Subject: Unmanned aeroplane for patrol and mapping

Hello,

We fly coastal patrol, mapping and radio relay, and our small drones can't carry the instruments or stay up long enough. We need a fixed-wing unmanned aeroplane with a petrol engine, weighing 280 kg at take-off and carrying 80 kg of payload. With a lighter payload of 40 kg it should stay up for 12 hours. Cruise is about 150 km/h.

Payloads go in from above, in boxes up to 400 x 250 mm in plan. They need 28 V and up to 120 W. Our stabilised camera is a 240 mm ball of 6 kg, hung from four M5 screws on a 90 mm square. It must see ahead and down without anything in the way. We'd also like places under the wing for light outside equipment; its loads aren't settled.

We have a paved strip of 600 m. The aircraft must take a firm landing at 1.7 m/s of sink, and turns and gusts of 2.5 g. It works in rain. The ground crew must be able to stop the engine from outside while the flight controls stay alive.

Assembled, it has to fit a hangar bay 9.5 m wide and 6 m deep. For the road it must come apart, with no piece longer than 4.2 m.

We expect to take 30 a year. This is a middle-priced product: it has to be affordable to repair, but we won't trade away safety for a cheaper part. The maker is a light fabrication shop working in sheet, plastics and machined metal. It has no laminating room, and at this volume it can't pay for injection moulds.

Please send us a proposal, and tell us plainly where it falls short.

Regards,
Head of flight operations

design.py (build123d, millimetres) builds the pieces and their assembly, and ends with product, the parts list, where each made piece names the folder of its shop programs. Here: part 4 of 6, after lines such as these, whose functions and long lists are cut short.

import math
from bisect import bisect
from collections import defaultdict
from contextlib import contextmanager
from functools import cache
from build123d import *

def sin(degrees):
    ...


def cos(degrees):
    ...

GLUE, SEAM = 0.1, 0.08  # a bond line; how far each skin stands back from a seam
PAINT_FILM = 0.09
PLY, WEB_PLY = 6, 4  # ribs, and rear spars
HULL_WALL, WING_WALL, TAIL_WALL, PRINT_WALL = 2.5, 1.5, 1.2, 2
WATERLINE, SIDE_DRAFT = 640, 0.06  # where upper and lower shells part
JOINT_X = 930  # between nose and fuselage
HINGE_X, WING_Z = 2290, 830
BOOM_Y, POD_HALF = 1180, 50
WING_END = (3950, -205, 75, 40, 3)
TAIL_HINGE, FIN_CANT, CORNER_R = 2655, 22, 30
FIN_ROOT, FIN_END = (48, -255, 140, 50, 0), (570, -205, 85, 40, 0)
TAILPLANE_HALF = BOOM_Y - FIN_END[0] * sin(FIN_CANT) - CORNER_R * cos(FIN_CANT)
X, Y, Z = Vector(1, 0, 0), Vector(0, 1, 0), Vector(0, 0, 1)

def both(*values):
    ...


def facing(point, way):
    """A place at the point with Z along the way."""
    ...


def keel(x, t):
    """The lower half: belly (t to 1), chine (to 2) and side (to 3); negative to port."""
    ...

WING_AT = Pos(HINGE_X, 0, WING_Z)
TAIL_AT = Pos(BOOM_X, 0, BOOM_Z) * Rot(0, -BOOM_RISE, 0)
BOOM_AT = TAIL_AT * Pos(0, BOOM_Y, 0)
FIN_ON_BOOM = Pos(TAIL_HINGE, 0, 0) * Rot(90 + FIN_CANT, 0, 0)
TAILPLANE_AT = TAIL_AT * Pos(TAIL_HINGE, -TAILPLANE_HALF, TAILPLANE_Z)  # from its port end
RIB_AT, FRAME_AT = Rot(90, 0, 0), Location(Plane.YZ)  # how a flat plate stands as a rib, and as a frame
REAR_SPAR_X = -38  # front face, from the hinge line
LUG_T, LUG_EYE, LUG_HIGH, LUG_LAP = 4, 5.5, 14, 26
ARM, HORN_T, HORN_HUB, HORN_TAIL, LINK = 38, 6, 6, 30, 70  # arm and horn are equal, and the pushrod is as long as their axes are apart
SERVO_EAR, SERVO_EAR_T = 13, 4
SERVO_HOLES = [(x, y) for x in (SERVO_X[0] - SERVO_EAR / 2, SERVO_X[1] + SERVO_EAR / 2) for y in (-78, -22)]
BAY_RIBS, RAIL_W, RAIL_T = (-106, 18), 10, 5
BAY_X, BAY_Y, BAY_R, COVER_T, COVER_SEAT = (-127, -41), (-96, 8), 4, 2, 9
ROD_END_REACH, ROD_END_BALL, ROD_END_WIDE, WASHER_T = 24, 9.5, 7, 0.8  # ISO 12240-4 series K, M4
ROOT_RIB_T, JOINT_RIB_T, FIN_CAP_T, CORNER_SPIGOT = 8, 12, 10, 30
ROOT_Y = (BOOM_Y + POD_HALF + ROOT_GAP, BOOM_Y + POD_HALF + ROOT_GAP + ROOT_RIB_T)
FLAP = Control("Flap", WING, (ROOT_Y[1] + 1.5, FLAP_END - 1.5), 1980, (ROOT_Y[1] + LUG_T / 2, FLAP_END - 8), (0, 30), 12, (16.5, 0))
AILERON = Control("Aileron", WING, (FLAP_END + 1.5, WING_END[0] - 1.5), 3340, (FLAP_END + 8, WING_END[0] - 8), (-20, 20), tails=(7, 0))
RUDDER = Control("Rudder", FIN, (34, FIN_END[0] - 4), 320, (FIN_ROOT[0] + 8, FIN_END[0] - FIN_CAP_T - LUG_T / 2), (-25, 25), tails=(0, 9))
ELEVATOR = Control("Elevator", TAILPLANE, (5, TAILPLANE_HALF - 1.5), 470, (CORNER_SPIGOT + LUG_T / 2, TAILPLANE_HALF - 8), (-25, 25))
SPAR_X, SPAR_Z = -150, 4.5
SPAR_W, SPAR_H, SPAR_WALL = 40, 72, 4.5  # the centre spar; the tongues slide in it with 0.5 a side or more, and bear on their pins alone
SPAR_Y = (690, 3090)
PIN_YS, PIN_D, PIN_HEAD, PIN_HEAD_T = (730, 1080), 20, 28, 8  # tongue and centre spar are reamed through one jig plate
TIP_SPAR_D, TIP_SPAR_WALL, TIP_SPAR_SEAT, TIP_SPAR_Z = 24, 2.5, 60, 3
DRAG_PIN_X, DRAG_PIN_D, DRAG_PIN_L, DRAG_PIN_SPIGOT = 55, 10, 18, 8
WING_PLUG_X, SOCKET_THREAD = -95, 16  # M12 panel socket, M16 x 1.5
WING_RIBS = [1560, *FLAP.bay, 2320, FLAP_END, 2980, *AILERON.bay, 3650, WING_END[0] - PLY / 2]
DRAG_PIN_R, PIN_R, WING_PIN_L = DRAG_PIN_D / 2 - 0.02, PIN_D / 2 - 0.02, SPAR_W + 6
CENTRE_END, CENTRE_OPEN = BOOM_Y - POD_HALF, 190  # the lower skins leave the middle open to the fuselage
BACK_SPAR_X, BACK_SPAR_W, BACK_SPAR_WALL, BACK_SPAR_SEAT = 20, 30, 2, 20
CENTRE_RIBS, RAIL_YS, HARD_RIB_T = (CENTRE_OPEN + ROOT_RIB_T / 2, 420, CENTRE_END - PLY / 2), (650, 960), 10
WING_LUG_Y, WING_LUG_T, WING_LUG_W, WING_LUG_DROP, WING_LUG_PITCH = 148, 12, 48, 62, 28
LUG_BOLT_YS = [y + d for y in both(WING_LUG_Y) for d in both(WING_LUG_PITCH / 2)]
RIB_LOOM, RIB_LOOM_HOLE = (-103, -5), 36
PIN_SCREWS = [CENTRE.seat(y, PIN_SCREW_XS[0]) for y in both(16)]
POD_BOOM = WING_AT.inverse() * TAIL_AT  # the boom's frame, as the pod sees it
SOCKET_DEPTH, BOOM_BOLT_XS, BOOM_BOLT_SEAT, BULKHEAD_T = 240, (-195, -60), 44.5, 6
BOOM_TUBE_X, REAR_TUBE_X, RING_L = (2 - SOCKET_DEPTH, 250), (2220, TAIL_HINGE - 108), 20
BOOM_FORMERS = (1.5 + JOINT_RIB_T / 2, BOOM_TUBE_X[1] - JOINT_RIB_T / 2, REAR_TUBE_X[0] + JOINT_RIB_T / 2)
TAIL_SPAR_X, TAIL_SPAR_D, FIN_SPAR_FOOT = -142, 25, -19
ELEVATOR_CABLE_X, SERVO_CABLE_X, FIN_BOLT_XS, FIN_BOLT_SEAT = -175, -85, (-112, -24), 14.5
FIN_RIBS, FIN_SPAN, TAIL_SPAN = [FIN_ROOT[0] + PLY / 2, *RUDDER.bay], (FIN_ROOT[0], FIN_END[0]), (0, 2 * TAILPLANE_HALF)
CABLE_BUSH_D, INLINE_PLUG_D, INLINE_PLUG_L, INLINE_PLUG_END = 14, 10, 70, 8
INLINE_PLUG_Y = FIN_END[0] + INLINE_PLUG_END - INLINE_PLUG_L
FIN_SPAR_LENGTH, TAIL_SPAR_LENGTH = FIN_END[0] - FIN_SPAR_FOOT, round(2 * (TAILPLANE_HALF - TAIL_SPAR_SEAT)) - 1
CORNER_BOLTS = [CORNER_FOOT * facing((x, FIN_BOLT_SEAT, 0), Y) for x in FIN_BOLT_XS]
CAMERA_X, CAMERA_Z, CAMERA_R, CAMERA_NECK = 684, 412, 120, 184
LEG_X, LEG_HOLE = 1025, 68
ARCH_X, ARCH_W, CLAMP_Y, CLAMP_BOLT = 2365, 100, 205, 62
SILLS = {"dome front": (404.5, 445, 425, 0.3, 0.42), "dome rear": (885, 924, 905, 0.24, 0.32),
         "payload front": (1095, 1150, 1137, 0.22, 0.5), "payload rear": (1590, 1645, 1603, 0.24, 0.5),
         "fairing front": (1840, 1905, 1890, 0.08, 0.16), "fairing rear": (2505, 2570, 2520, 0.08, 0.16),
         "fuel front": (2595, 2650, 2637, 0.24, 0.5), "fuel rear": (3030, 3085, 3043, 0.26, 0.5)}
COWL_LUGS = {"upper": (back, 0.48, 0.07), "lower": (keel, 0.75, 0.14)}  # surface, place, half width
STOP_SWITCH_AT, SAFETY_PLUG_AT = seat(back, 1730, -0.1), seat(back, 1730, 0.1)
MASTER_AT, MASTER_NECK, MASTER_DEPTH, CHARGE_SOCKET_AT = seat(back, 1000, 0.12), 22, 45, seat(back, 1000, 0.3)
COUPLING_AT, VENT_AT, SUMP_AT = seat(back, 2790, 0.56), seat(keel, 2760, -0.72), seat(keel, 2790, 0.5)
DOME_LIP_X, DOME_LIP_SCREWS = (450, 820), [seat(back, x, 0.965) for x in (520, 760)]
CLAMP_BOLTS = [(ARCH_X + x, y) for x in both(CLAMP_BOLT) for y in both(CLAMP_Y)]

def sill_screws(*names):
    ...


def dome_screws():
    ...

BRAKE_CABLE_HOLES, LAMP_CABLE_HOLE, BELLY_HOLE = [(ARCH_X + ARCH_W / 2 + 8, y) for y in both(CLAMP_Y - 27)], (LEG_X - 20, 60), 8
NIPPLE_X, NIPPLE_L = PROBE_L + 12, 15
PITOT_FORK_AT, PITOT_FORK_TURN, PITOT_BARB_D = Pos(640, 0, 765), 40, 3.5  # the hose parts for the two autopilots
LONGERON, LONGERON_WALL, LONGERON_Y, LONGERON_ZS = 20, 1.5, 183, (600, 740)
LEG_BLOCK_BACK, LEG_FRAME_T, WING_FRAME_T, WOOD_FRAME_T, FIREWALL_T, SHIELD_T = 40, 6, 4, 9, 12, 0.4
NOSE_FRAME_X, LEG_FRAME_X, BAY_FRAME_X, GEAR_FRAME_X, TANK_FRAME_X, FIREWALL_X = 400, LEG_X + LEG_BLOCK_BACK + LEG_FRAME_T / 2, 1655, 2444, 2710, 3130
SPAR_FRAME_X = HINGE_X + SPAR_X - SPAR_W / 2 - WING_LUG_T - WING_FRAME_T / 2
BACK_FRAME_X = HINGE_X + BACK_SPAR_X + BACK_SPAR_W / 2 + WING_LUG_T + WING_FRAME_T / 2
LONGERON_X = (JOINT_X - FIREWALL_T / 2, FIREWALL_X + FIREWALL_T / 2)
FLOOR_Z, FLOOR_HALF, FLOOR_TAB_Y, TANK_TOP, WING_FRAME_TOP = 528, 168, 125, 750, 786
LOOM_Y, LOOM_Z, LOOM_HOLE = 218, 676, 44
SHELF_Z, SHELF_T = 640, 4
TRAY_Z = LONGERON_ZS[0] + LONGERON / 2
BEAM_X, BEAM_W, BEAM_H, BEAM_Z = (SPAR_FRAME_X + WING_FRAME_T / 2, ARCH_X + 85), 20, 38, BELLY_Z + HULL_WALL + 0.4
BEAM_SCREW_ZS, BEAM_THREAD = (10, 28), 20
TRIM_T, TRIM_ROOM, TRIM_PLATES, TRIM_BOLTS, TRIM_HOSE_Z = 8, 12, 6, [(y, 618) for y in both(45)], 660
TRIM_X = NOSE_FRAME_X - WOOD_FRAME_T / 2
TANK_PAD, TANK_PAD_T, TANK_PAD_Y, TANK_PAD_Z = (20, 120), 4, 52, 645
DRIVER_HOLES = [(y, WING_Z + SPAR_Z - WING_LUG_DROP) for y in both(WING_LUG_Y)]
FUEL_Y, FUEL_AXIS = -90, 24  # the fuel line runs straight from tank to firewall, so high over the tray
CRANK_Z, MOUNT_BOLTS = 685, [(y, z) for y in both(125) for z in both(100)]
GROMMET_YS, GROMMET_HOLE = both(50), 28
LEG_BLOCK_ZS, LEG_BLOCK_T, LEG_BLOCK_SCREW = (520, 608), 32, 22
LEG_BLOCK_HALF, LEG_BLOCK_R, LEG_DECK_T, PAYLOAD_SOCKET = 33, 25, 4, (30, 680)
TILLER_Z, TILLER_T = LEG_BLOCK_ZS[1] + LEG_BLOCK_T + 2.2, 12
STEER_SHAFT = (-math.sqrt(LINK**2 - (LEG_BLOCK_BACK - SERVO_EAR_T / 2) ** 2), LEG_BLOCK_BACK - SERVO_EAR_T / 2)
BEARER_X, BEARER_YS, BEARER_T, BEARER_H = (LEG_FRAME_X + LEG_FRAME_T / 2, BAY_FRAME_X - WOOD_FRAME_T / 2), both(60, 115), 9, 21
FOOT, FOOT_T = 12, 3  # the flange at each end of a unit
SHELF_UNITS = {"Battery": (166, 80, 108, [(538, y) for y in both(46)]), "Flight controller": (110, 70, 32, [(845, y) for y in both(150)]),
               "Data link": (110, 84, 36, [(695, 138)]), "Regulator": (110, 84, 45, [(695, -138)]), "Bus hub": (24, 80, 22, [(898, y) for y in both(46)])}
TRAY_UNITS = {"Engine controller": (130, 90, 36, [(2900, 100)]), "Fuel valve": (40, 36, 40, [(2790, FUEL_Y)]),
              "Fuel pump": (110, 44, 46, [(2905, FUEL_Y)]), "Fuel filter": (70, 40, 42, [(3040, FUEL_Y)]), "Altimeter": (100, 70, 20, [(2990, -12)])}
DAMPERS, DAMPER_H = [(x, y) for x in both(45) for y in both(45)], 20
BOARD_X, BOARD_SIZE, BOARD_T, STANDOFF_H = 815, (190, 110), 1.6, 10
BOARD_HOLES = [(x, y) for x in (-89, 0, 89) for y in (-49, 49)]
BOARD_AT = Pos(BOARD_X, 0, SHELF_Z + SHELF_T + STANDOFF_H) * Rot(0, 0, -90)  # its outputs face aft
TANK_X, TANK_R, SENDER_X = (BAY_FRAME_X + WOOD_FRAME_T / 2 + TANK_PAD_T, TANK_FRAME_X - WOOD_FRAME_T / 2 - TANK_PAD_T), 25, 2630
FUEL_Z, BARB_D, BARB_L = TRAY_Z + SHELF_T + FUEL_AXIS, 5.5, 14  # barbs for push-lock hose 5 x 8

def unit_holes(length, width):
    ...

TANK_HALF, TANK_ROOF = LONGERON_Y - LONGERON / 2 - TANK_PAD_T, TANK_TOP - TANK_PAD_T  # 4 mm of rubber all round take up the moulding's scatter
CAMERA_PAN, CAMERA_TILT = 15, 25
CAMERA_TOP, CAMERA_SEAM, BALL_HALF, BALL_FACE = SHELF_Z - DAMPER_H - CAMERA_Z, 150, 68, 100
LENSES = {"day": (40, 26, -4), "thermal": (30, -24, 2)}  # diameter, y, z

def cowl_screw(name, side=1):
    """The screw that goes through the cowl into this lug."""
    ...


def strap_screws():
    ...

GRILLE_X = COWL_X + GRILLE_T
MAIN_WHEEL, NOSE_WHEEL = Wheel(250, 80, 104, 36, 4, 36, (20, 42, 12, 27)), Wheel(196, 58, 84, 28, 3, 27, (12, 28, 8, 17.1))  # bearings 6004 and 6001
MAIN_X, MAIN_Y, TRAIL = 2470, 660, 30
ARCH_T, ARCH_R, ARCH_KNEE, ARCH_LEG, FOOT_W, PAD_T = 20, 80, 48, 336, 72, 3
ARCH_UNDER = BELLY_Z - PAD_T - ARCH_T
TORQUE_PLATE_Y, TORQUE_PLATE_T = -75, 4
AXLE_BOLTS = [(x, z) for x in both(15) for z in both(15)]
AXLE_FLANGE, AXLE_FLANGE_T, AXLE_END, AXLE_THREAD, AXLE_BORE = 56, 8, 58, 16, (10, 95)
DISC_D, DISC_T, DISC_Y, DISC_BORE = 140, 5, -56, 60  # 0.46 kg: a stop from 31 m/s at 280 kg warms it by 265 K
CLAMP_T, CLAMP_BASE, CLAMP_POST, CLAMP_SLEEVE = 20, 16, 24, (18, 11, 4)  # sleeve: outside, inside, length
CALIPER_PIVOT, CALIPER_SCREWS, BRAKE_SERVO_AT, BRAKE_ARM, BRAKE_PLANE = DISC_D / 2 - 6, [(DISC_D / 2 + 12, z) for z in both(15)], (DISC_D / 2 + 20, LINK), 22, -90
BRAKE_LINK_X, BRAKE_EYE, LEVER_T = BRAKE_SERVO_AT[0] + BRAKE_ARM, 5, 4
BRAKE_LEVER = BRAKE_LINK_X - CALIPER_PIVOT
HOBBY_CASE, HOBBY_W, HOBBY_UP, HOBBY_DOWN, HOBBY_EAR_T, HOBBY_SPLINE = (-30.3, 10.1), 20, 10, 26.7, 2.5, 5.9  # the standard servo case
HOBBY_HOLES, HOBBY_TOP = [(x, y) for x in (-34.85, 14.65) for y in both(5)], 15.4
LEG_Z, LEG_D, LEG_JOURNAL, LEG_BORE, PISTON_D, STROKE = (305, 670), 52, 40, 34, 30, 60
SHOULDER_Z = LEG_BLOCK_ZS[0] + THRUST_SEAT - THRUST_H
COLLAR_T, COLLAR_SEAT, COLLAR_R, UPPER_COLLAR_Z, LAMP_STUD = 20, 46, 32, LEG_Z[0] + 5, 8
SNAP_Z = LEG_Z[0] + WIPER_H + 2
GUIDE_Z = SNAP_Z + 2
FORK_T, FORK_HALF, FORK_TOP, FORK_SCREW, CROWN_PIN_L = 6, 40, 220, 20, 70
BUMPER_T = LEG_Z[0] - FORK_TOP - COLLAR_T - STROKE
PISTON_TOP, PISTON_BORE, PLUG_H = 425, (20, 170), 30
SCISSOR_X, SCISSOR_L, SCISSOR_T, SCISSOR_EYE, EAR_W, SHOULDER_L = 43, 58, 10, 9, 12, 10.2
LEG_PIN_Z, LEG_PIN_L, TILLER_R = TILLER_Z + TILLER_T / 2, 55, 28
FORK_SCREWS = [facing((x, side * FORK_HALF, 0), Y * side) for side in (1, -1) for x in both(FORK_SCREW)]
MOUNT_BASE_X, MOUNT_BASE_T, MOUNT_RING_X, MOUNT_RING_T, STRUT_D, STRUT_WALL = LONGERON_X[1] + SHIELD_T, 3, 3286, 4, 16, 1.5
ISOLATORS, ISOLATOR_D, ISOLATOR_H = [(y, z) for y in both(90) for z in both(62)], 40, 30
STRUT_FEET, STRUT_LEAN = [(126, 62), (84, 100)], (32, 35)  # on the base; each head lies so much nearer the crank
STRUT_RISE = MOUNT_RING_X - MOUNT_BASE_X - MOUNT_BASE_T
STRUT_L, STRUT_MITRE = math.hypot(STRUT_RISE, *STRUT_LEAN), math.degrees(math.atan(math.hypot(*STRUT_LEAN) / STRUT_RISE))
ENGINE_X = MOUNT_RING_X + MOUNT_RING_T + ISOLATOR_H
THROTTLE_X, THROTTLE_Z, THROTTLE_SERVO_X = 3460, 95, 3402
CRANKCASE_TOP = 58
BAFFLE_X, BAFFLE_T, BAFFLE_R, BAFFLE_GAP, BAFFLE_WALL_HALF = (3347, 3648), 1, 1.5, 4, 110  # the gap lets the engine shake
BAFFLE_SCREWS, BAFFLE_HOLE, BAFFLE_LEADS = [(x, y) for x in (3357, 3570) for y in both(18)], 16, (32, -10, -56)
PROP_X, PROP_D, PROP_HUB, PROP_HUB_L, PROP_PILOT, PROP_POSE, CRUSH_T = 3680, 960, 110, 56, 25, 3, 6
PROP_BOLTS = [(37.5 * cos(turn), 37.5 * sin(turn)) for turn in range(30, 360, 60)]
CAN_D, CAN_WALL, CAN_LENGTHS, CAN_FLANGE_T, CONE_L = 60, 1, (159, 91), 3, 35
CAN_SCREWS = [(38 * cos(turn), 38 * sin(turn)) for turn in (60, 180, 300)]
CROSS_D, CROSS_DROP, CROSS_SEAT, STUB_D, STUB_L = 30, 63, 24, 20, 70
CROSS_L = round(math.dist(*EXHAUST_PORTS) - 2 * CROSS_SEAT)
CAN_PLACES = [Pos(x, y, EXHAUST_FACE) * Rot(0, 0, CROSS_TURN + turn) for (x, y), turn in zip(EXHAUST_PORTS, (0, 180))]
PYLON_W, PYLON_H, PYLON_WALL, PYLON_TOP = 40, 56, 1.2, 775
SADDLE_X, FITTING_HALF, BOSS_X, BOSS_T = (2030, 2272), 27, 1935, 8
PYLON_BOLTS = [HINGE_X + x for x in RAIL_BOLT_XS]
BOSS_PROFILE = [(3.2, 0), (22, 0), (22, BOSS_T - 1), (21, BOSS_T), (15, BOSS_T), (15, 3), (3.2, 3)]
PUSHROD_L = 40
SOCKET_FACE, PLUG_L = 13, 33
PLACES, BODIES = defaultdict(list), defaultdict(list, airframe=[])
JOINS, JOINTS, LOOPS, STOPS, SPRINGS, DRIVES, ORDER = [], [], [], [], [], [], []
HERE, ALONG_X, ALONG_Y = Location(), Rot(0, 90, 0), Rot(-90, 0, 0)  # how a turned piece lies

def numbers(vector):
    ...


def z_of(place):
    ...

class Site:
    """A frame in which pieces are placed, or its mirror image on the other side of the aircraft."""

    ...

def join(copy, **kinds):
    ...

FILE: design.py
def drive(joint, by, rated, peak, speed):
    DRIVES.append({"joint": joint, "by": by, "rated": rated, "peak": peak, "speed": speed})


SERVO_TORQUES = {"Servo": (10, 20), "Flap servo": (15, 20)}  # rated and peak, N m


def servo(site, kind, name, shaft, lean, speed, *moves):
    """The servo of the joint of this name, in a frame with the joint's axis along Y."""
    at = Pos(shaft[0], 0, shaft[1])
    arm = site.joint(f"{name} servo", at.position, Y)
    unit = [site.place(f"{kind} case", at, Z), arm.place(f"{kind} output", at * Rot(0, lean, 0), X)]
    site.step(unit, *moves)
    drive(name, unit, *SERVO_TORQUES[kind], speed)


def linkage(site, name, shaft, lean=0, arm=ARM):
    """The pushrod from that servo's arm to the horn."""
    horn = Vector(arm * sin(lean), WASHER_T + ROD_END_WIDE / 2, arm * cos(lean))
    eyes = {f"{name} servo": horn + Vector(shaft[0], 0, shaft[1]), name: horn}
    outward = (horn - eyes[f"{name} servo"]).normalized()
    for body, eye in eyes.items():
        site.on(body=body).fit("Washer M4", [Pos(eye.X, 0, eye.Z) * ALONG_Y], 10)
    link = site.joint(f"{name} pushrod", eyes[f"{name} servo"], Y, on=f"{name} servo")
    with link.aside(link.body, Y * 15) as bench:
        bench.put("Pushrod", facing(horn - outward * (LINK - PUSHROD_L) / 2, outward))
        for (body, eye), way in zip(eyes.items(), (-outward, outward)):
            end = Location(Plane(eye, Y.cross(way), way))
            bench.fit("Jam nut", [end * Pos(0, 0, -ROD_END_REACH - 2)], 15)
            bench.step([bench.place("Rod end", end), bench.on(body=body).place("Rod end ball", end)], way * 15)
    for body, eye in eyes.items():
        site.on(body=body).fit("Screw M4x14", [facing(eye + Y * (ROD_END_WIDE / 2), Y)])
    LOOPS.append({"between": [link.body, name], "at": site.point(*horn), "axis": site.axis(Y)})


def servo_rails(site, control, ribs):
    for x in sorted({x for x, _ in SERVO_HOLES}):
        site.plate("Servo rail", Pos(control.shaft_x + x, control.arm, control.shaft_z - (SERVO_EAR_T + RAIL_T) / 2), Y * 140, glue=ribs)


def ribs_on(site, spar, end, rows, controls):
    """Threads ribs (name, y) over the end of a spar, with the servo rails that they carry."""
    ribs = []
    for name, y in rows:
        ribs.append(site.plate(name, Pos(0, y, 0) * RIB_AT, Y * (end - y + 20), glue=spar))
        for control in controls:
            if y == control.bay[1]:
                servo_rails(site, control, ribs[-2:])
    return ribs


def hinges(site, control, spar, ribs):
    """Each lug is bonded in the rear spar and to the rib beside it."""
    lugs = []
    for y, way, beside in zip(control.lugs, (Y, Y, -Y), ribs):
        with site.aside(f"hinge {len(PLACES['Hinge lug']) + 1}", X * 45) as bench:
            lugs.append(bench.plate("Hinge lug", Pos(0, y, 0) * RIB_AT, glue=[spar, beside] if beside else spar))
            bench.fit("Hinge bush", [facing(Y * y + way * (LUG_T / 2), way)], 8, press=lugs[-1])
    return lugs


def control_surface(site, control, cover, wire_way, drive_kind="Servo", speed=120):
    """Hangs the surface on its wire, and fits its drive."""
    kind, name = control.name, f"{site.side} {control.name.lower()}"
    surface = site.joint(name, (0, control.arm, 0), Y, range=list(control.throw))
    with surface.aside(name, X * 60) as bench:
        under = bench.plate(f"{kind} skin B", HERE)
        ribs = [bench.plate(f"{kind} {where} rib", HERE, Z * 50, glue=under) for where in ("root", "drive", "end")]
        bench.plate("Horn", Pos(0, control.arm - HORN_T / 2, 0) * RIB_AT, Z * 50, glue=ribs[1])
        bench.plate(f"{kind} skin A", HERE, Z * 60, glue=[under, *ribs])
    surface.put(f"{kind} wire", Pos(0, control.wire[0], 0) * ALONG_Y, wire_way * (control.ends[1] - control.panel.root[0] + 60))
    surface.fit("Set screw M3x4", [facing((0, control.arm - HORN_T / 2, -HORN_HUB), -Z)], 30)
    bay, shaft = site.on(Pos(0, control.arm, 0)), (control.shaft_x, control.shaft_z)
    servo(bay, drive_kind, name, shaft, 0, speed, Z * 70)
    site.put(cover, HERE, Z * 70)
    bay.fit("Screw M4x16", [Pos(shaft[0] + x, y, shaft[1] + COVER_SEAT) for x, y in SERVO_HOLES], 50)
    linkage(bay, name, shaft)


def loom_plug(site, at):
    site.fit("Panel socket", [at], 15)
    site.fit("Cable plug", [at * Pos(0, 0, SOCKET_FACE)], 15)


REAR_SPAR_AT = Pos(REAR_SPAR_X + WEB_PLY / 2, 0, 0) * FRAME_AT


def build_outer_wing(site):
    with site.aside(f"{site.side} wing", Y * 600) as wing:
        spar = wing.plate("Outer spar", Pos(SPAR_X, 0, 0) * FRAME_AT)
        rows = [("Wing root rib", sum(ROOT_Y) / 2), *((f"Wing rib {k}", y) for k, y in enumerate(WING_RIBS, 1))]
        inner = ribs_on(wing, spar, SPAR_Y[1], rows[:7], [FLAP])
        tip_spar = wing.put("Tip spar", Pos(SPAR_X, SPAR_Y[1] - TIP_SPAR_SEAT, TIP_SPAR_Z) * ALONG_Y, Y * 60, glue=spar)
        outer = ribs_on(wing, tip_spar, WING_END[0], rows[7:], [AILERON])
        spars = [wing.plate("Flap spar", REAR_SPAR_AT, X * 200, glue=inner[:6]), wing.plate("Aileron spar", REAR_SPAR_AT, X * 200, glue=inner[5:] + outer)]
        hinges(wing, FLAP, spars[0], (inner[0], inner[3], inner[5]))
        hinges(wing, AILERON, spars[1], (inner[5], outer[1], outer[-1]))
        wing.fit("Drag pin", [facing((DRAG_PIN_X, ROOT_Y[0], 0), -Y)], 15, glue=inner[0])
        loom_plug(wing, facing((WING_PLUG_X, ROOT_Y[0], 0), -Y))
        under = wing.put("Right lower wing skin", HERE, Z * -100, glue=inner + outer + spars)
        wing.put("Right inner wing skin", HERE, Z * 100, glue=[under, *inner[:6], spars[0]])
        over = wing.put("Right outer wing skin", HERE, Z * 100, glue=[under, *inner[5:], *outer, spars[1]])
        wing.put("Right wing tip", HERE, Y * 30, glue=[outer[-1], under, over])
        control_surface(wing, AILERON, "Right aileron servo cover", -Y)
        control_surface(wing, FLAP, "Right flap servo cover", -Y, "Flap servo", 15)
    for y in PIN_YS:
        site.put("Wing pin", facing((SPAR_X - SPAR_W / 2, y, SPAR_Z), -X), X * -(WING_PIN_L + 10), Z * 80)
        site.put("Pin hatch lid", Pos(0, y, 0), Z * 60)
        site.on(Pos(0, y, 0)).fit("Button screw M4x10", PIN_SCREWS)


def build_centre_wing(site):
    with site.aside("centre wing", Z * 250) as wing:
        spar = wing.plate("Centre spar", Pos(SPAR_X, 0, SPAR_Z) * FRAME_AT)
        ribs = {side.image: [side.plate("Centre root rib", Pos(0, CENTRE_RIBS[0], 0) * RIB_AT, Y * 1100, glue=spar)] for side in wing.sides()}
        rear = wing.plate("Centre rear spar", Pos(BACK_SPAR_X, 0, 0) * FRAME_AT, Y * 1400, glue=ribs[False] + ribs[True])
        pods = []
        for side in wing.sides():
            side.fit("Rib grommet", [Pos(RIB_LOOM[0], CENTRE_OPEN, RIB_LOOM[1]) * ALONG_Y], 20)
            for beam, x, z, half, way, sleeve, screw in ((spar, SPAR_X, SPAR_Z, SPAR_W / 2, -1, "Spar sleeve", "Screw M8x50"), (rear, BACK_SPAR_X, 0, BACK_SPAR_W / 2, 1, "Rear spar sleeve", "Screw M8x40")):
                for y in LUG_BOLT_YS[2:]:
                    side.put(sleeve, facing((x - way * half, y, z), X * way), X * (-way * 45), glue=beam)
                side.plate("Wing lug", Pos(x + way * (half + WING_LUG_T / 2), WING_LUG_Y, z) * FRAME_AT, Z * -80)
                side.fit(screw, [facing((x - way * half, y, z), X * -way) for y in LUG_BOLT_YS[2:]])
            rows = sorted([*((y, "Centre rib") for y in CENTRE_RIBS[1:]), *((y, "Hard rib") for y in RAIL_YS)])
            ribs[side.image] += ribs_on(side, [spar, rear], BOOM_Y + POD_HALF, [(name, y) for y, name in rows], [])
            end = side.on(Pos(0, BOOM_Y, 0))
            pods.append(end.put("Right boom pod", HERE, Y * 120, glue=[spar, rear, ribs[side.image][-1]]))
            end.fit("Boom socket", [POD_BOOM * Pos(-SOCKET_DEPTH, 0, 0) * ALONG_X], SOCKET_DEPTH + 10, glue=pods[-1])
            end.fit("Drag pin bush", [Pos(DRAG_PIN_X, POD_HALF - 15, 0) * ALONG_Y], 20, glue=pods[-1])
            end.put("Pod nose", HERE, X * -30, glue=pods[-1])
        with wing.aside("centre upper skin", Z * 100) as bench:
            over = bench.put("Centre upper skin", glue=ribs[False] + ribs[True] + pods)
            for y in both(*PIN_YS):
                rim = bench.put("Pin hatch rim", Pos(0, y, 0), Z * -70, glue=over)
                bench.on(Pos(0, y, 0)).fit("Insert", [at * Pos(0, 0, -WING_WALL - GLUE) for at in PIN_SCREWS], 15, press=rim)
        skins = [side.put("Right centre lower skin", HERE, Z * -100, glue=[over, *ribs[side.image]]) for side in wing.sides()]
    site.fit("Screw M10x16", [facing((SPAR_FRAME_X - HINGE_X - WING_FRAME_T / 2, y, SPAR_Z - WING_LUG_DROP), -X) for y in both(WING_LUG_Y)])
    for side in site.sides():
        side.put("Screw M10x16", facing((BACK_FRAME_X - HINGE_X + WING_FRAME_T / 2, WING_LUG_Y, -WING_LUG_DROP), X), X * 30, Y * -40, Z * 200)
    site.fit("Blanking plug", [facing((BAY_FRAME_X + WOOD_FRAME_T / 2 - HINGE_X, y, z - WING_Z), -X) for y, z in DRIVER_HOLES], 25)
    return skins


def build_boom(site):
    along = lambda x: Pos(x, 0, 0) * ALONG_X
    with site.aside(f"{site.side} boom", X * (SOCKET_DEPTH + 80)) as boom:
        shells = [boom.put("Boom shell")]
        shells.append(boom.put("Boom shell", Rot(180, 0, 0), Z * -120, weld=shells[0]))
        former = lambda bench, k, way, inner: bench.plate(f"Boom former {k}", Pos(BOOM_FORMERS[k - 1], 0, 0) * FRAME_AT, way, glue=[inner, *shells])
        with boom.aside(f"{site.side} boom's rear tube", X * -(REAR_TUBE_X[1] + 20)) as bench:
            rear = bench.put("Rear boom tube", Rot(FIN_CANT, 0, 0) * along(REAR_TUBE_X[0]))
            former(bench, 3, X * -30, rear)
        with boom.aside(f"{site.side} boom's front tube", X * -(BOOM_TUBE_X[1] + 20)) as bench:
            front = bench.put("Boom tube", along(BOOM_TUBE_X[0]))
            for x in BOOM_BOLT_XS[::-1]:
                bench.put("Boom nut ring", along(x - RING_L / 2), X * -220, glue=front)
            bench.plate("Boom bulkhead", along(BOOM_TUBE_X[0] + BULKHEAD_T / 2), X * -20, glue=front)
            loom_plug(bench, facing((BOOM_TUBE_X[0], 0, 0), -X))
            for k in (1, 2):
                former(bench, k, X * (BOOM_TUBE_X[1] + 20), front)
        foot = boom.put("Right fin foot", HERE, X * 200, glue=[rear, *shells])
        boom.put("Boom end", HERE, X * 30, glue=foot)
        hand = 1 if site.image else -1  # both fins face the same way
        with Site(TAIL_AT * Pos(TAIL_HINGE, hand * BOOM_Y, 0) * Rot(90 + hand * FIN_CANT, 0, 0), True, steps=boom.steps).aside(f"{site.side} fin", Y * 90) as fin:
            spar = fin.put("Fin spar", Pos(TAIL_SPAR_X, FIN_SPAR_FOOT, 0) * ALONG_Y, glue=[foot, rear])
            ribs = ribs_on(fin, spar, FIN_END[0], [(f"Fin rib {k}", y) for k, y in enumerate(FIN_RIBS, 1)], [RUDDER])
            join(ribs[0], glue=foot)
            web = fin.plate("Rudder spar", REAR_SPAR_AT, X * 30, glue=ribs)
            ribs += ribs_on(fin, [spar, web], FIN_END[0], [("Fin cap", FIN_END[0] - FIN_CAP_T / 2)], [])
            hinges(fin, RUDDER, web, (ribs[0], ribs[2], ribs[3]))
            bush = fin.fit("Cable bush", [facing((ELEVATOR_CABLE_X, FIN_END[0] - FIN_CAP_T, 0), -Y)], 15, glue=ribs[3])
            under = fin.put("Fin port skin", HERE, Z * -60, glue=[*ribs, web])
            fin.put("Fin starboard skin", HERE, Z * 60, glue=[under, *ribs, web])
            control_surface(fin, RUDDER, "Rudder servo cover", Y)
    site.on(FIN_ON_BOOM).put("Inline plug", Pos(ELEVATOR_CABLE_X, INLINE_PLUG_Y, 0) * ALONG_Y, Y * (INLINE_PLUG_L + 10), press=bush)
    site.washered("Screw M8x80", [Pos(x, 0, BOOM_BOLT_SEAT) for x in BOOM_BOLT_XS], 130)


def build_tailplane(site):
    with site.aside("tailplane", Z * 60) as tail:
        spar = tail.put("Tailplane spar", Pos(TAIL_SPAR_X, TAILPLANE_HALF - TAIL_SPAR_LENGTH / 2, 0) * ALONG_Y)
        ribs = [tail.plate("Tailplane middle rib", Pos(0, TAILPLANE_HALF, 0) * RIB_AT, Y * -TAILPLANE_HALF, glue=spar)]
        for side in tail.sides():
            ribs += [side.plate("Tailplane rib", Pos(0, y, 0) * RIB_AT, Y * -y, glue=spar) for y in ELEVATOR.bay[::-1]]
            servo_rails(side, ELEVATOR, ribs[-2:])
        web = tail.plate("Elevator spar", REAR_SPAR_AT, X * 30, glue=ribs)
        lugs = [hinges(side, ELEVATOR, web, (None, bay_rib, ribs[0]))[0] for side, bay_rib in zip(tail.sides(), ribs[1::2])]
        under = tail.put("Tailplane lower skin", HERE, Z * -60, glue=[*ribs, web])
        over = tail.put("Tailplane upper skin", HERE, Z * 60, glue=[under, *ribs, web])
        for side, lug in zip(tail.sides(), lugs):
            side.put("Left tail corner", HERE, Y * -45, glue=[spar, under, over, lug])
            control_surface(side, ELEVATOR, "Left elevator servo cover", -Y)
    for side in site.sides():
        side.washered("Screw M6x25", CORNER_BOLTS, 60)


def build_rails(site, skin):
    tubes = []
    for y, name in zip(RAIL_YS, ("Inner pylon", "Outer pylon")):
        station = site.on(Pos(0, y, 0))
        station.put("Pylon saddle", HERE, Z * -60, glue=skin)
        tubes.append(station.put(name, HERE, Z * -60))
        station.fit("Screw M6x40", [facing((x, 0, PYLON_TOP - PYLON_WALL), -Z) for x in PYLON_BOLTS], 110)
    station.put("Pylon cap", HERE, X * -30, glue=tubes[1])
    for name in ("Pylon collar", "Pylon tail"):
        station.put(name, HERE, Z * -90, glue=tubes[1])
    station, z = site.on(Pos(0, RAIL_YS[0], 0)), PYLON_TOP - PYLON_H / 2
    sides = [facing((BOSS_X, way * PYLON_W / 2, z), Y * way) for way in (1, -1)]
    station.fit("Pylon boss", sides, 20)
    station.fit("Screw M6x55", [sides[0] * Pos(0, 0, BOSS_PROFILE[-1][1])])
    station.fit("Lock nut M6", [sides[1] * Pos(0, 0, BOSS_PROFILE[-1][1])], 15)
    nose = station.put("Rail nose", HERE, X * -80, glue=tubes[0])
    rail = station.put("Lower rail", HERE, X * 200, glue=nose)
    station.put("Rail tail", HERE, X * 60, glue=[tubes[0], rail])


def equip(site, units, z):
    for name, (length, width, high, places) in units.items():
        for x, y in places:
            site.put(name, Pos(x, y, z), Z * 60)
            site.fit("Screw M4x8", [Pos(x + dx, y + dy, z + FOOT_T) for dx, dy in unit_holes(length, width)])


def build_skeleton(site):
    """Frames on four longerons, with the tank and the equipment between them."""
    frames = [site.plate("Spar frame", Pos(SPAR_FRAME_X, 0, 0) * FRAME_AT)]
    longerons = site.fit("Longeron", [Pos(LONGERON_X[0], y, z) * ALONG_X for z in LONGERON_ZS for y in both(LONGERON_Y)], 1300, glue=frames[0])
    floor = site.plate("Floor", Pos(0, 0, FLOOR_Z + PLY / 2), X * 1200, glue=frames[0])

    def frame(name, x, *others):
        end = LONGERON_X[1] + 20 if x > SPAR_FRAME_X else LONGERON_X[0] - 20
        frames.append(site.plate(name, Pos(x, 0, 0) * FRAME_AT, X * (end - x), glue=[*longerons, *others]))
        return frames[-1]

    posts = [frame("Rear spar frame", BACK_FRAME_X, floor), frame("Gear frame", GEAR_FRAME_X, floor)]
    beams = [site.put("Gear beam", Pos(ARCH_X, y, BEAM_Z), Z * -50, glue=posts) for y in both(CLAMP_Y)]
    site.fit("Screw M8x20", [facing((SPAR_FRAME_X - WING_FRAME_T / 2, y, BEAM_Z + z), -X) for y in both(CLAMP_Y) for z in BEAM_SCREW_ZS])
    for x, bar in ((SPAR_FRAME_X, frames[0]), (BACK_FRAME_X, posts[0])):
        site.plate("Tank pad", Pos(x, 0, TANK_TOP - TANK_PAD_T / 2), Z * -20, glue=bar)
    for side, longeron in zip((-1, 1), longerons):
        for x in (1800, 2560):
            site.plate("Tank pad", Pos(x, side * (TANK_HALF + TANK_PAD_T / 2), LONGERON_ZS[0]) * RIB_AT * Rot(0, 0, 90), Y * (-20 * side), glue=longeron)
    site.put("Fuel tank", HERE, X * 1500)

    def padded_frame(name, x, pad_x):
        with site.aside(name.lower(), X * ((LONGERON_X[1] + 30 if x > SPAR_FRAME_X else LONGERON_X[0] - 30) - x)) as bench:
            frames.append(bench.plate(name, Pos(x, 0, 0) * FRAME_AT, glue=[*longerons, floor]))
            for y in both(TANK_PAD_Y):
                bench.plate("Tank pad", Pos(pad_x, y, TANK_PAD_Z) * FRAME_AT, X * (3 * (pad_x - x)), glue=frames[-1])
        return frames[-1]

    padded_frame("Tank frame", TANK_FRAME_X, TANK_X[1] + TANK_PAD_T / 2)
    with site.aside("engine tray", X * 420) as bench:
        bench.plate("Engine tray", Pos(0, 0, TRAY_Z + SHELF_T / 2), glue=longerons[:2])
        equip(bench, TRAY_UNITS, TRAY_Z + SHELF_T)
    site.plate("Fire shield", Pos(LONGERON_X[1] + SHIELD_T / 2, 0, 0) * FRAME_AT, X * 20, glue=frame("Firewall", FIREWALL_X))
    site.fit("Firewall grommet", [Pos(FIREWALL_X - FIREWALL_T / 2, y, CRANK_Z) * ALONG_X for y in GROMMET_YS], 25)
    through_wall(site, "Fuel union", facing((MOUNT_BASE_X, FUEL_Y, FUEL_Z), X), FIREWALL_T + SHIELD_T)
    bay = [padded_frame("Bay frame", BAY_FRAME_X, TANK_X[0] - TANK_PAD_T / 2), frame("Leg frame", LEG_FRAME_X, floor)]
    for y in BEARER_YS:
        site.plate("Floor bearer", Pos(0, y, 0) * RIB_AT, Z * -40, glue=[floor, *bay])
    for z in LEG_BLOCK_ZS:
        with site.aside(f"leg block at {z}", X * -170) as bench:
            bench.fit("Leg bush", [Pos(LEG_X, 0, z + LEG_BLOCK_T)], 35, press=bench.put("Leg block", Pos(LEG_X, 0, z)))
        site.fit("Screw M8x20", [facing((LEG_FRAME_X + LEG_FRAME_T / 2, y, z + LEG_BLOCK_T / 2), X) for y in both(LEG_BLOCK_SCREW)])
    site.plate("Leg deck", Pos(0, 0, TRAY_Z + LEG_DECK_T / 2), X * -160, glue=[*longerons[:2], bay[1]])
    site.fit("Panel socket", [facing((LEG_FRAME_X + LEG_FRAME_T / 2, *PAYLOAD_SOCKET), X)], 15)
    for name, thick, xs in (("Leg frame grommet", LEG_FRAME_T, [LEG_FRAME_X]), ("Bay frame grommet", WOOD_FRAME_T, [BAY_FRAME_X]),
                            ("Frame grommet", WING_FRAME_T, [SPAR_FRAME_X, BACK_FRAME_X, GEAR_FRAME_X])):
        site.fit(name, [Pos(x - thick / 2, y, LOOM_Z) * ALONG_X for x in xs for y in both(LOOM_Y)], 20)
    shelf = site.plate("Avionics shelf", Pos(0, 0, SHELF_Z + SHELF_T / 2), X * -30, glue=frame("Joint frame", JOINT_X))
    nose = site.plate("Nose frame", Pos(NOSE_FRAME_X, 0, 0) * FRAME_AT, X * -30, glue=shelf)
    for k in range(TRIM_PLATES):
        site.plate("Trim plate", Pos(TRIM_X - (k + 0.5) * TRIM_T, 0, 0) * FRAME_AT, X * -30)
    site.washered("Hex bolt M10x120", [facing((NOSE_FRAME_X + WOOD_FRAME_T / 2, y, z), X) for y, z in TRIM_BOLTS])
    site.fit("Lock nut M10", [facing((TRIM_X - TRIM_PLATES * TRIM_T, y, z), -X) for y, z in TRIM_BOLTS], 65)
    return frames, beams, nose


def through_wall(site, name, at, wall=HULL_WALL + 0.3):
    """A fitting from outside, and its nut from inside."""
    site.fit(name, [at], 45)
    site.fit("Socket nut", [at * Pos(0, 0, -wall) * Rot(180, 0, 0)], 25)


def cowl_lugs(site, name, shell, way):
    for side in site.sides():
        with side.aside(f"{name} cowl lug {len(PLACES['Insert'])}", way) as bench:
            bench.fit("Insert", [cowl_screw(name) * Pos(0, 0, -PRINT_WALL - 0.15)], 15, press=bench.put(f"Right {name} cowl lug", glue=shell))


def build_belly(site, frames, beams, nose):
    with site.aside("belly", Z * -200) as bench:
        belly = bench.put("Belly", glue=frames + beams)
        cowl_lugs(bench, "lower", belly, Z * 120)
        bench.fit("Belly grommet", [facing((x, y, keel(x, 0).Z + 0.2), -Z) for x, y in (*BRAKE_CABLE_HOLES, LAMP_CABLE_HOLE)], 15, glue=belly)
        through_wall(bench, "Vent fitting", VENT_AT, HULL_WALL)
        through_wall(bench, "Sump valve", SUMP_AT, HULL_WALL)
    chin = site.put("Chin", HERE, Z * -200, glue=[belly, nose, frames[-1]])
    socket = site.put("Probe socket", HERE, X * -50, glue=chin)
    site.put("Probe", Pos(0, 0, WATERLINE) * ALONG_X, X * -100, glue=socket)
    site.fit("Probe nipple", [Pos(NIPPLE_X, 0, WATERLINE) * ALONG_X], 30, glue=socket)
    for side in site.sides():
        with side.aside(f"dome lip {len(PLACES['Insert'])}", Z * 60) as bench:
            bench.fit("Insert", [at * Pos(0, 0, -HULL_WALL - 0.2) for at in DOME_LIP_SCREWS], 15, press=bench.put("Right dome lip", glue=chin))
    return belly


def build_avionics(site):
    site = site.on(Pos(CAMERA_X, 0, CAMERA_Z))
    panned = Rot(0, 0, CAMERA_PAN)
    yoke = site.joint("camera pan", (0, 0, 0), Z).on(panned)
    ball = yoke.joint("camera tilt", (0, 0, 0), Y, range=[CAMERA_TILT - 110, CAMERA_TILT + 20]).on(Rot(0, -CAMERA_TILT, 0))
    unit = [site.place("Camera base"), yoke.place("Camera yoke"), ball.place("Camera ball")]
    unit += [ball.place(f"{name.title()} lens", Pos(-BALL_FACE, y, z) * ALONG_X) for name, (_, y, z) in LENSES.items()]
    with site.aside("camera", Z * -250) as bench:
        bench.step(unit)
        bench.fit("Camera damper", [Pos(x, y, CAMERA_TOP) for x, y in DAMPERS], 15)
    site.fit("Screw M5x10", [Pos(x, y, CAMERA_TOP + DAMPER_H + SHELF_T) for x, y in DAMPERS])
    drive("camera pan", unit[:2], 1, 2, 60)
    drive("camera tilt", unit[1:3], 1, 2, 60)
    site = Site()
    equip(site, SHELF_UNITS, SHELF_Z + SHELF_T)
    site.fit("Standoff", [BOARD_AT * Pos(x, y, -STANDOFF_H) for x, y in BOARD_HOLES], 15)
    site.put("Distribution board", BOARD_AT, Z * 60)
    site.fit("Screw M3x6", [BOARD_AT * Pos(x, y, BOARD_T) for x, y in BOARD_HOLES])
    site.put("Pitot fork", PITOT_FORK_AT, Z * 60)


def build_wheel(site, name, kind, wheel, *moves):
    """Bearings, hub halves and tyre; a main wheel also has its brake disc."""
    turning, out, inward = site.joint(name, (0, 0, 0), Y), ALONG_Y, RIB_AT
    with turning.aside(name, *moves) as bench:
        fixed = bench.on(body=site.body)
        halves = [bench.put(f"{kind} hub half", inward)]
        rubber = bench.put(f"{kind} tyre", out, Y * wheel.width)
        halves.append(bench.put(f"{kind} hub half", out, Y * wheel.width))
        for half, at in zip(halves, (inward, out)):
            rings = [bench.place(f"{kind} bearing outer ring", at * Pos(0, 0, wheel.seat)), fixed.place(f"{kind} bearing inner ring", at * Pos(0, 0, wheel.seat))]
            bench.step(rings, z_of(at) * 25)
            join(half, press=[rings[0], rubber])
            if at is inward:
                fixed.fit(f"{kind} bearing spacer", [out * Pos(0, 0, -wheel.seat)], wheel.width)
        if wheel is MAIN_WHEEL:
            bench.fit("Disc carrier", [inward * Pos(0, 0, wheel.half)], 20)
            bench.plate("Brake disc", inward * Pos(0, 0, -DISC_Y - DISC_T / 2), Y * -20)
        head, screw = (-DISC_Y, "Screw M5x100") if wheel is MAIN_WHEEL else (wheel.half, "Screw M5x65")
        bench.fit(screw, [inward * Pos(x, y, head) for x, y in wheel.bolts])
        bench.fit("Lock nut M5", [out * Pos(x, y, wheel.half) for x, y in wheel.bolts], 15)


def build_main_gear(site):
    with site.on(Pos(ARCH_X, 0, ARCH_UNDER)).aside("main gear", Z * -60) as gear:
        arch = gear.put("Gear arch")
        for y in both(CLAMP_Y):
            gear.plate("Gear pad", Pos(0, y, ARCH_T + PAD_T / 2), Z * 20, glue=arch)
        for hub in gear.sides(Pos(MAIN_X - ARCH_X, MAIN_Y, MAIN_WHEEL.r - ARCH_UNDER)):
            inner_face = lambda points, y=TORQUE_PLATE_Y: [facing((x, y, z), -Y) for x, z in points]
            hub.plate("Torque plate", Pos(0, TORQUE_PLATE_Y + TORQUE_PLATE_T / 2, 0) * RIB_AT, Y * 20)
            hub.put("Stub axle", ALONG_Y, Y * 20)
            hub.fit("Screw M6x30", inner_face(AXLE_BOLTS, TORQUE_PLATE_Y - ARCH_T))
            build_wheel(hub, f"{hub.side} wheel", "Main", MAIN_WHEEL, Y * 130)
            hub.fit("Lock nut M16", [ALONG_Y * Pos(0, 0, MAIN_WHEEL.half)], 30)
            hub.put("Hub cap", ALONG_Y, Y * 30)
            hub.washered("Button screw M6x12", [ALONG_Y * Pos(0, 0, AXLE_END + 3)])
            lever = hub.joint(f"{hub.side} brake", (CALIPER_PIVOT, BRAKE_PLANE, 0), -Y, range=[0, 16])
            hub.step([hub.place("Caliper", HERE, Z), lever.place("Caliper lever", HERE, Z)], X * 100)
            hub.fit("Screw M6x16", inner_face(CALIPER_SCREWS))
            at = Pos(BRAKE_SERVO_AT[0], TORQUE_PLATE_Y, BRAKE_SERVO_AT[1]) * RIB_AT
            arm = hub.joint(f"{lever.body} servo", at.position, -Y)
            unit = [hub.place("Small servo case", at * Rot(0, 0, 90)), arm.place("Brake servo output", at)]
            hub.step(unit, Y * -40)
            hub.fit("Screw M4x8", [at * Pos(x, y, HOBBY_EAR_T) for y, x in HOBBY_HOLES])
            drive(lever.body, unit, 3.4, 6.8, 130)
            linkage(hub.on(Pos(CALIPER_PIVOT, BRAKE_PLANE - LEVER_T / 2, 0) * Rot(0, 0, 180)), lever.body, (0, LINK), -90, BRAKE_LEVER)
    site.fit("Clamp sleeve", [facing((x, y, BEAM_Z), -Z) for x, y in CLAMP_BOLTS], 40)
    for y in both(CLAMP_Y):
        site.plate("Gear clamp", Pos(ARCH_X, y, ARCH_UNDER) * RIB_AT, Z * -40)
    site.fit("Screw M10x65", [facing((x, y, ARCH_UNDER - CLAMP_BASE), -Z) for x, y in CLAMP_BOLTS])

def build_nose_gear(site):
    lean = 180 + math.degrees(math.asin(STEER_SHAFT[1] / LINK))  # arm and tiller stand square to the pushrod
    clocked, up = Rot(0, 0, lean - 90), lambda z: Pos(0, 0, z)
    steering = site.joint("nose steering", (0, 0, LEG_BLOCK_ZS[0]), Z, range=[-30, 30])
    pivots = [Vector(SCISSOR_X, 0, z + COLLAR_T / 2) for z in (UPPER_COLLAR_Z, FORK_TOP)]
    knee = (pivots[0] + pivots[1]) / 2 + X * math.sqrt(SCISSOR_L**2 - (pivots[0] - pivots[1]).length ** 2 / 4)
    with steering.aside("nose gear", Z * -200) as leg:
        fork = leg.joint("nose strut", (0, 0, GUIDE_Z), Z, kind="slide", range=[0, STROKE])
        barrel = leg.put("Nose leg", clocked)
        bush = leg.put("Piston bush", up(GUIDE_Z), Z * -45, press=barrel)
        leg.put("Snap ring", up(SNAP_Z), Z * -20, snap=barrel)
        leg.put("Wiper", up(LEG_Z[0]), Z * -15, press=barrel)
        piston = fork.put("Piston", HERE, Z * 460)
        leg.step([leg.place("Damper body", clocked), fork.place("Damper rod")], Z * 270)
        spring = leg.put("Strut spring", up(PISTON_TOP), Z * 260)
        leg.put("Leg plug", up(LEG_Z[1] - PLUG_H) * clocked, Z * 40)
        leg.put("Upper collar", up(pivots[0].Z), Z * -90, glue=barrel)
        leg.fit("Set screw M6x8", [facing((-COLLAR_SEAT / 2 - 8, 0, pivots[0].Z), -X)])
        leg.put("Taxi lamp", HERE, Y * 30)
        ring = fork.plate("Bump ring", up(FORK_TOP + COLLAR_T + BUMPER_T / 2), Z * -40)
        crown = fork.on(up(pivots[1].Z))
        crown.put("Fork crown", HERE, Z * -30, glue=ring)
        crown.fit("Crown pin", [Pos(0, -CROWN_PIN_L / 2, 0) * ALONG_Y], 90, press=piston)
        for side in (1, -1):
            crown.plate("Fork plate", Pos(0, side * (FORK_HALF + FORK_T / 2), 0) * RIB_AT, Y * (20 * side))
        crown.fit("Button screw M6x16", [at * up(FORK_T) for at in FORK_SCREWS])
        axle = fork.on(Pos(TRAIL, 0, NOSE_WHEEL.r))
        build_wheel(axle, "nose wheel", "Nose", NOSE_WHEEL, Z * -130)
        for at in (ALONG_Y, RIB_AT):
            axle.put("Nose axle spacer", at * up(NOSE_WHEEL.half), Z * -110)
        axle.fit("Screw M12x110", [RIB_AT * up(FORK_HALF + FORK_T)])
        axle.fit("Lock nut M12", [ALONG_Y * up(FORK_HALF + FORK_T)], 30)
        links = [leg.joint("upper link", pivots[0], Y)]
        links.append(links[0].joint("lower link", knee, Y))
        LOOPS.append({"between": ["lower link", fork.body], "at": site.point(*pivots[1]), "axis": site.axis(Y)})
        for link, name, pivot, way, ear in zip(links, ("Upper link", "Lower link"), pivots, (-Y, Y), (leg, fork)):
            link.put(name, Location(Plane(pivot + way * ((SHOULDER_L if ear is leg else SCISSOR_T) / 2), knee - pivot, way)), way * 40)
            ear.fit("Shoulder screw", [facing(pivot + way * SHOULDER_L, way)], 30)
        links[1].fit("Shoulder screw", [facing(knee - Y * SHOULDER_L, -Y)], 30)
        leg.step([leg.place("Thrust shaft washer", up(SHOULDER_Z)), site.place("Thrust housing washer", up(SHOULDER_Z))], Z * 170)
    SPRINGS.append({"copy": spring, "from": [leg.body, site.point(0, 0, LEG_Z[1] - PLUG_H)], "to": [fork.body, site.point(0, 0, PISTON_TOP)]})
    STOPS.extend({"joint": fork.body, "at": at, "between": pair} for at, pair in ((0, [piston, bush]), (STROKE, [ring, barrel])))
    steering.put("Tiller", up(LEG_PIN_Z) * clocked, Z * 40)
    steering.put("Leg pin", up(LEG_PIN_Z) * clocked * Pos(-LEG_PIN_L / 2, 0, 0) * ALONG_X, X.rotate(Axis.Z, lean - 90) * 62, press=barrel)
    drive_site = site.on(up(TILLER_Z + TILLER_T) * FRAME_AT)
    servo(drive_site, "Flap servo", steering.body, STEER_SHAFT, lean, 60, Z * -40, Y * 300)
    drive_site.fit("Screw M4x10", [facing((STEER_SHAFT[0] + x, y, STEER_SHAFT[1] - SERVO_EAR_T / 2), -Z) for x, y in SERVO_HOLES])
    linkage(drive_site, steering.body, STEER_SHAFT, lean)


def build_engine(site):
    across = lambda x: Pos(x, 0, 0) * FRAME_AT
    with site.aside("engine mount", X * 30) as mount:
        base, struts = mount.plate("Mount base", across(MOUNT_BASE_X + MOUNT_BASE_T / 2)), []
        for y, z, sy, sz in [(y, z, sy, sz) for y, z in STRUT_FEET for sy in (1, -1) for sz in (1, -1)]:
            way = Vector(STRUT_RISE, -sy * STRUT_LEAN[0], -sz * STRUT_LEAN[1]).normalized()
            struts.append(mount.put("Mount strut", Location(Plane((MOUNT_BASE_X + MOUNT_BASE_T, sy * y, sz * z), way * cos(STRUT_MITRE) - X, way)), way * 20, weld=base))
        mount.plate("Mount ring", across(MOUNT_RING_X + MOUNT_RING_T / 2), X * 20, weld=struts)
    site.fit("Screw M10x35", [facing((MOUNT_BASE_X + MOUNT_BASE_T, y, z), X) for y, z in MOUNT_BOLTS])
    for y, z in MOUNT_BOLTS:
        for name, out in (("Washer M10", 0), ("Lock nut M10", 2)):
            site.put(name, facing((FIREWALL_X - FIREWALL_T / 2 - out, y, z), -X), X * -22, Z * (3 * z))
    crank = site.joint("propeller", (PROP_X, 0, 0), X).on(Rot(PROP_POSE, 0, 0))
    with site.aside("engine", X * 90) as bench:
        throttle = bench.joint("throttle", (THROTTLE_X, 0, THROTTLE_Z), X, range=[0, 80])
        unit = [bench.place("Engine"), crank.place("Crankshaft"), throttle.place("Throttle spindle")]
        bench.step(unit)
        bench.fit("Isolator", [facing((ENGINE_X, y, z), -X) for y, z in ISOLATORS], 25)
        bench.put("Baffle", Pos(0, 0, CRANKCASE_TOP), Z * 120)
        bench.fit("Screw M5x10", [Pos(x, y, CRANKCASE_TOP + BAFFLE_T) for x, y in BAFFLE_SCREWS])
        bench.fit("Baffle grommet", [Pos(BAFFLE_X[0] - BAFFLE_R - BAFFLE_T, y, THROTTLE_Z + 2) * ALONG_X for y in BAFFLE_LEADS], 10)
        at = Pos(THROTTLE_SERVO_X, 0, THROTTLE_Z) * FRAME_AT
        motor = [bench.place("Small servo case", at), throttle.place("Throttle servo output", at)]
        bench.step(motor, X * -20, Z * 120)
        join(motor[1], press=unit[2])  # a spline
        bench.fit("Screw M4x8", [at * facing((x, y, 0), -Z) for x, y in HOBBY_HOLES])
    for y, z in ISOLATORS:
        site.put("Screw M8x12", facing((MOUNT_RING_X, y, z), -X), X * -15, Y * (3 * y))
    drive("propeller", unit[:2], 55, 60, 36000)
    drive("throttle", motor, 1.6, 3.2, 120)
    return crank


def with_inserts(site, name, way, **joins):
    """A sill, with the inserts of its lid's screws."""
    with site.aside(f"{name} sill", way) as bench:
        part = bench.put(f"{name.capitalize()} sill", **joins)
        bench.fit("Insert", [at * Pos(0, 0, -HULL_WALL - GLUE) for at in sill_screws(name)], 15, press=part)


def build_deck(site, frames, nose, belly):
    with site.aside("rear deck", Z * 330) as bench:
        rear = bench.put("Rear deck", glue=[belly, *frames[:5]])
        for name in list(SILLS)[5:]:
            with_inserts(bench, name, Z * -330, glue=rear)
        cowl_lugs(bench, "upper", rear, Z * -200)
        through_wall(bench, "Fuel coupling", COUPLING_AT)
    with site.aside("front deck", Z * 330) as bench:
        front = bench.put("Front deck", glue=[belly, rear, frames[0], *frames[5:7]])
        for name in list(SILLS)[2:5]:
            with_inserts(bench, name, Z * -330, glue=front)
        bench.put("Stop switch", STOP_SWITCH_AT, z_of(STOP_SWITCH_AT) * -40)
        bench.fit("Stop switch nut", [STOP_SWITCH_AT], 30)
        loom_plug(bench, SAFETY_PLUG_AT)
        bench.fit("Socket nut", [SAFETY_PLUG_AT * Pos(0, 0, -HULL_WALL - 0.3) * Rot(180, 0, 0)], 15)
        through_wall(bench, "Panel socket", CHARGE_SOCKET_AT)
        bench.put("Master switch", MASTER_AT, z_of(MASTER_AT) * -40)
        bench.fit("Master switch nut", [MASTER_AT], 30)
    with_inserts(site, "dome front", Z * 200, glue=nose)
    with_inserts(site, "dome rear", Z * 100, glue=frames[-1])


def build_cowl(site, crank):
    at = Pos(GRILLE_X, 0, 0) * FRAME_AT
    for side, name in zip(site.sides(), ("right cowl", "left cowl")):
        with side.aside(name, Y * 330) as bench:
            half = bench.put("Right cowl")
            bench.plate("Side grille", at, X * -20, glue=half)
            if not side.image:
                bench.plate("Top grille", at, X * -20, glue=half)
                with bench.aside("cowl strap", Z * -40) as strap:
                    strap.fit("Insert", [screw * Pos(0, 0, -PRINT_WALL - 0.15) for screw in strap_screws()], 15, press=strap.put("Cowl strap", glue=half))
    site.fit("Button screw M4x10", [screw * Pos(0, 0, -0.4) for screw in strap_screws()])
    site.fit("Button screw M4x10", [cowl_screw(name, side) * Pos(0, 0, -0.4) for name in COWL_LUGS for side in (1, -1)])
    site = site.on(Pos(0, 0, CRANK_Z))
    with site.aside("exhaust", Z * -80) as bench:
        cross = CAN_PLACES[0] * Pos(CROSS_SEAT, 0, -CAN_FLANGE_T - CROSS_DROP) * ALONG_X
        pipe = bench.put("Balance pipe", cross)
        bench.fit("Exhaust stub", [cross * Pos(CROSS_D / 2 - 4, 0, CROSS_L / 2) * ALONG_X], 20, weld=pipe)
        for at, name, length, way in zip(CAN_PLACES, ("Long silencer", "Short silencer"), CAN_LENGTHS, (-1, 1)):
            can = bench.put(name, at * Pos(0, 0, -CAN_FLANGE_T), z_of(cross) * (20 * way), weld=pipe)
            bench.plate("Exhaust flange", at * Pos(0, 0, -CAN_FLANGE_T / 2), Z * 20, weld=can)
            bench.fit("Exhaust cone", [at * Pos(0, 0, -CAN_FLANGE_T - length) * Rot(180, 0, 0)], 20, weld=can)
    site.fit("Screw M5x14", [at * facing((x, y, -CAN_FLANGE_T), -Z) for at in CAN_PLACES for x, y in CAN_SCREWS], 60)
    hub = crank.on(Pos(PROP_X, 0, 0) * FRAME_AT)
    hub.put("Propeller", HERE, Z * 40)
    hub.plate("Crush plate", Pos(0, 0, PROP_HUB_L + CRUSH_T / 2), Z * 20)
    hub.fit("Screw M8x75", [Pos(x, y, PROP_HUB_L + CRUSH_T) for x, y in PROP_BOLTS])


def build_aircraft():
    ground = Site()
    frames, beams, nose = build_skeleton(ground)
    crank = build_engine(ground.on(Pos(0, 0, CRANK_Z)))
    belly = build_belly(ground, frames, beams, nose)
    build_main_gear(ground)
    build_nose_gear(ground.on(Pos(LEG_X, 0, 0)))
    build_avionics(ground)
    build_deck(ground, frames, nose, belly)
    build_cowl(ground, crank)
    for side, skin in zip(ground.sides(), build_centre_wing(ground.on(WING_AT))):
        build_rails(side, skin)
    for side in ground.sides():
        build_boom(side.on(BOOM_AT))
    build_tailplane(ground.on(TAILPLANE_AT))
    for side in ground.sides():
        build_outer_wing(side.on(WING_AT))
    for name, sills in (("Nose dome", "dome"), ("Payload hatch", "payload"), ("Wing fairing", "fairing"), ("Fuel hatch", "fuel")):
        ground.put(name, HERE, Z * 330)
        ground.fit("Button screw M4x10", [at * Pos(0, 0, PAINT_FILM) for at in (dome_screws() if sills == "dome" else sill_screws(f"{sills} front", f"{sills} rear"))])


# ---------------------------------------------------------------- materials and bought parts

WHITE, RED, BLACK, BRIGHT = "white paint", "#b3202c paint", "black paint", "aluminium"
CONTROLS, HANDS = ("Flap", "Aileron", "Rudder", "Elevator"), ("Right", "Left")


def made(material, finish, *names):
    return {name: {"folder": name.lower().replace(" ", "_"), "material": material, "finish": finish} for name in names}


def handed(*names):
    return [f"{hand} {name}" for name in names for hand in HANDS]


def thread(d, pitch, at, depth, male=False):
    """A thread down the Z of a place."""
    return {"male": male, "d": d, "pitch": pitch, "from": numbers(at.position), "to": numbers(at.position - z_of(at) * depth)}


def bought(name, grams, finish, material, *threads):
    return {"bought": name, "grams": grams, "finish": finish, "material": material, **({"threads": list(threads)} if threads else {})}


SERVO = "sealed brushless servo actuator 28 V 60 W, 10 N m rated, 20 N m peak, steel spur gears 300:1, absolute encoder"
FLAP_SERVO = "sealed brushless servo actuator 28 V 60 W, 15 N m rated, 20 N m peak, steel spur gears 450:1, absolute encoder"
SMALL_SERVO = "sealed standard-size CAN servo 28 V 20 W, steel gears, 3.2 N m"
CAMERA = "stabilised camera ball 240, 28 V 60 W, direct-drive pan and tilt motors, absolute encoders, slip ring"
ENGINE = "petrol aero motor, air-cooled flat-four two-stroke engine 550 cc, 35 kW at 6000 rpm, fuel injection, 28 V 1.2 kW starter-generator"
ROD_END, THRUST = "rod end M4 female, ISO 12240-4 series K", "thrust ball bearing 51108, ISO 104"
DAMPER = "hydraulic damper 18 x 125, stroke 60, 1500 N at 2 m/s both ways, eye and stud M6"
CALIPER = "mechanical disc brake caliper with lever, for a disc 140 x 5"
ALLOY, STEEL, NYLON = "aluminium 6061-T6", "steel C45", "PA6"
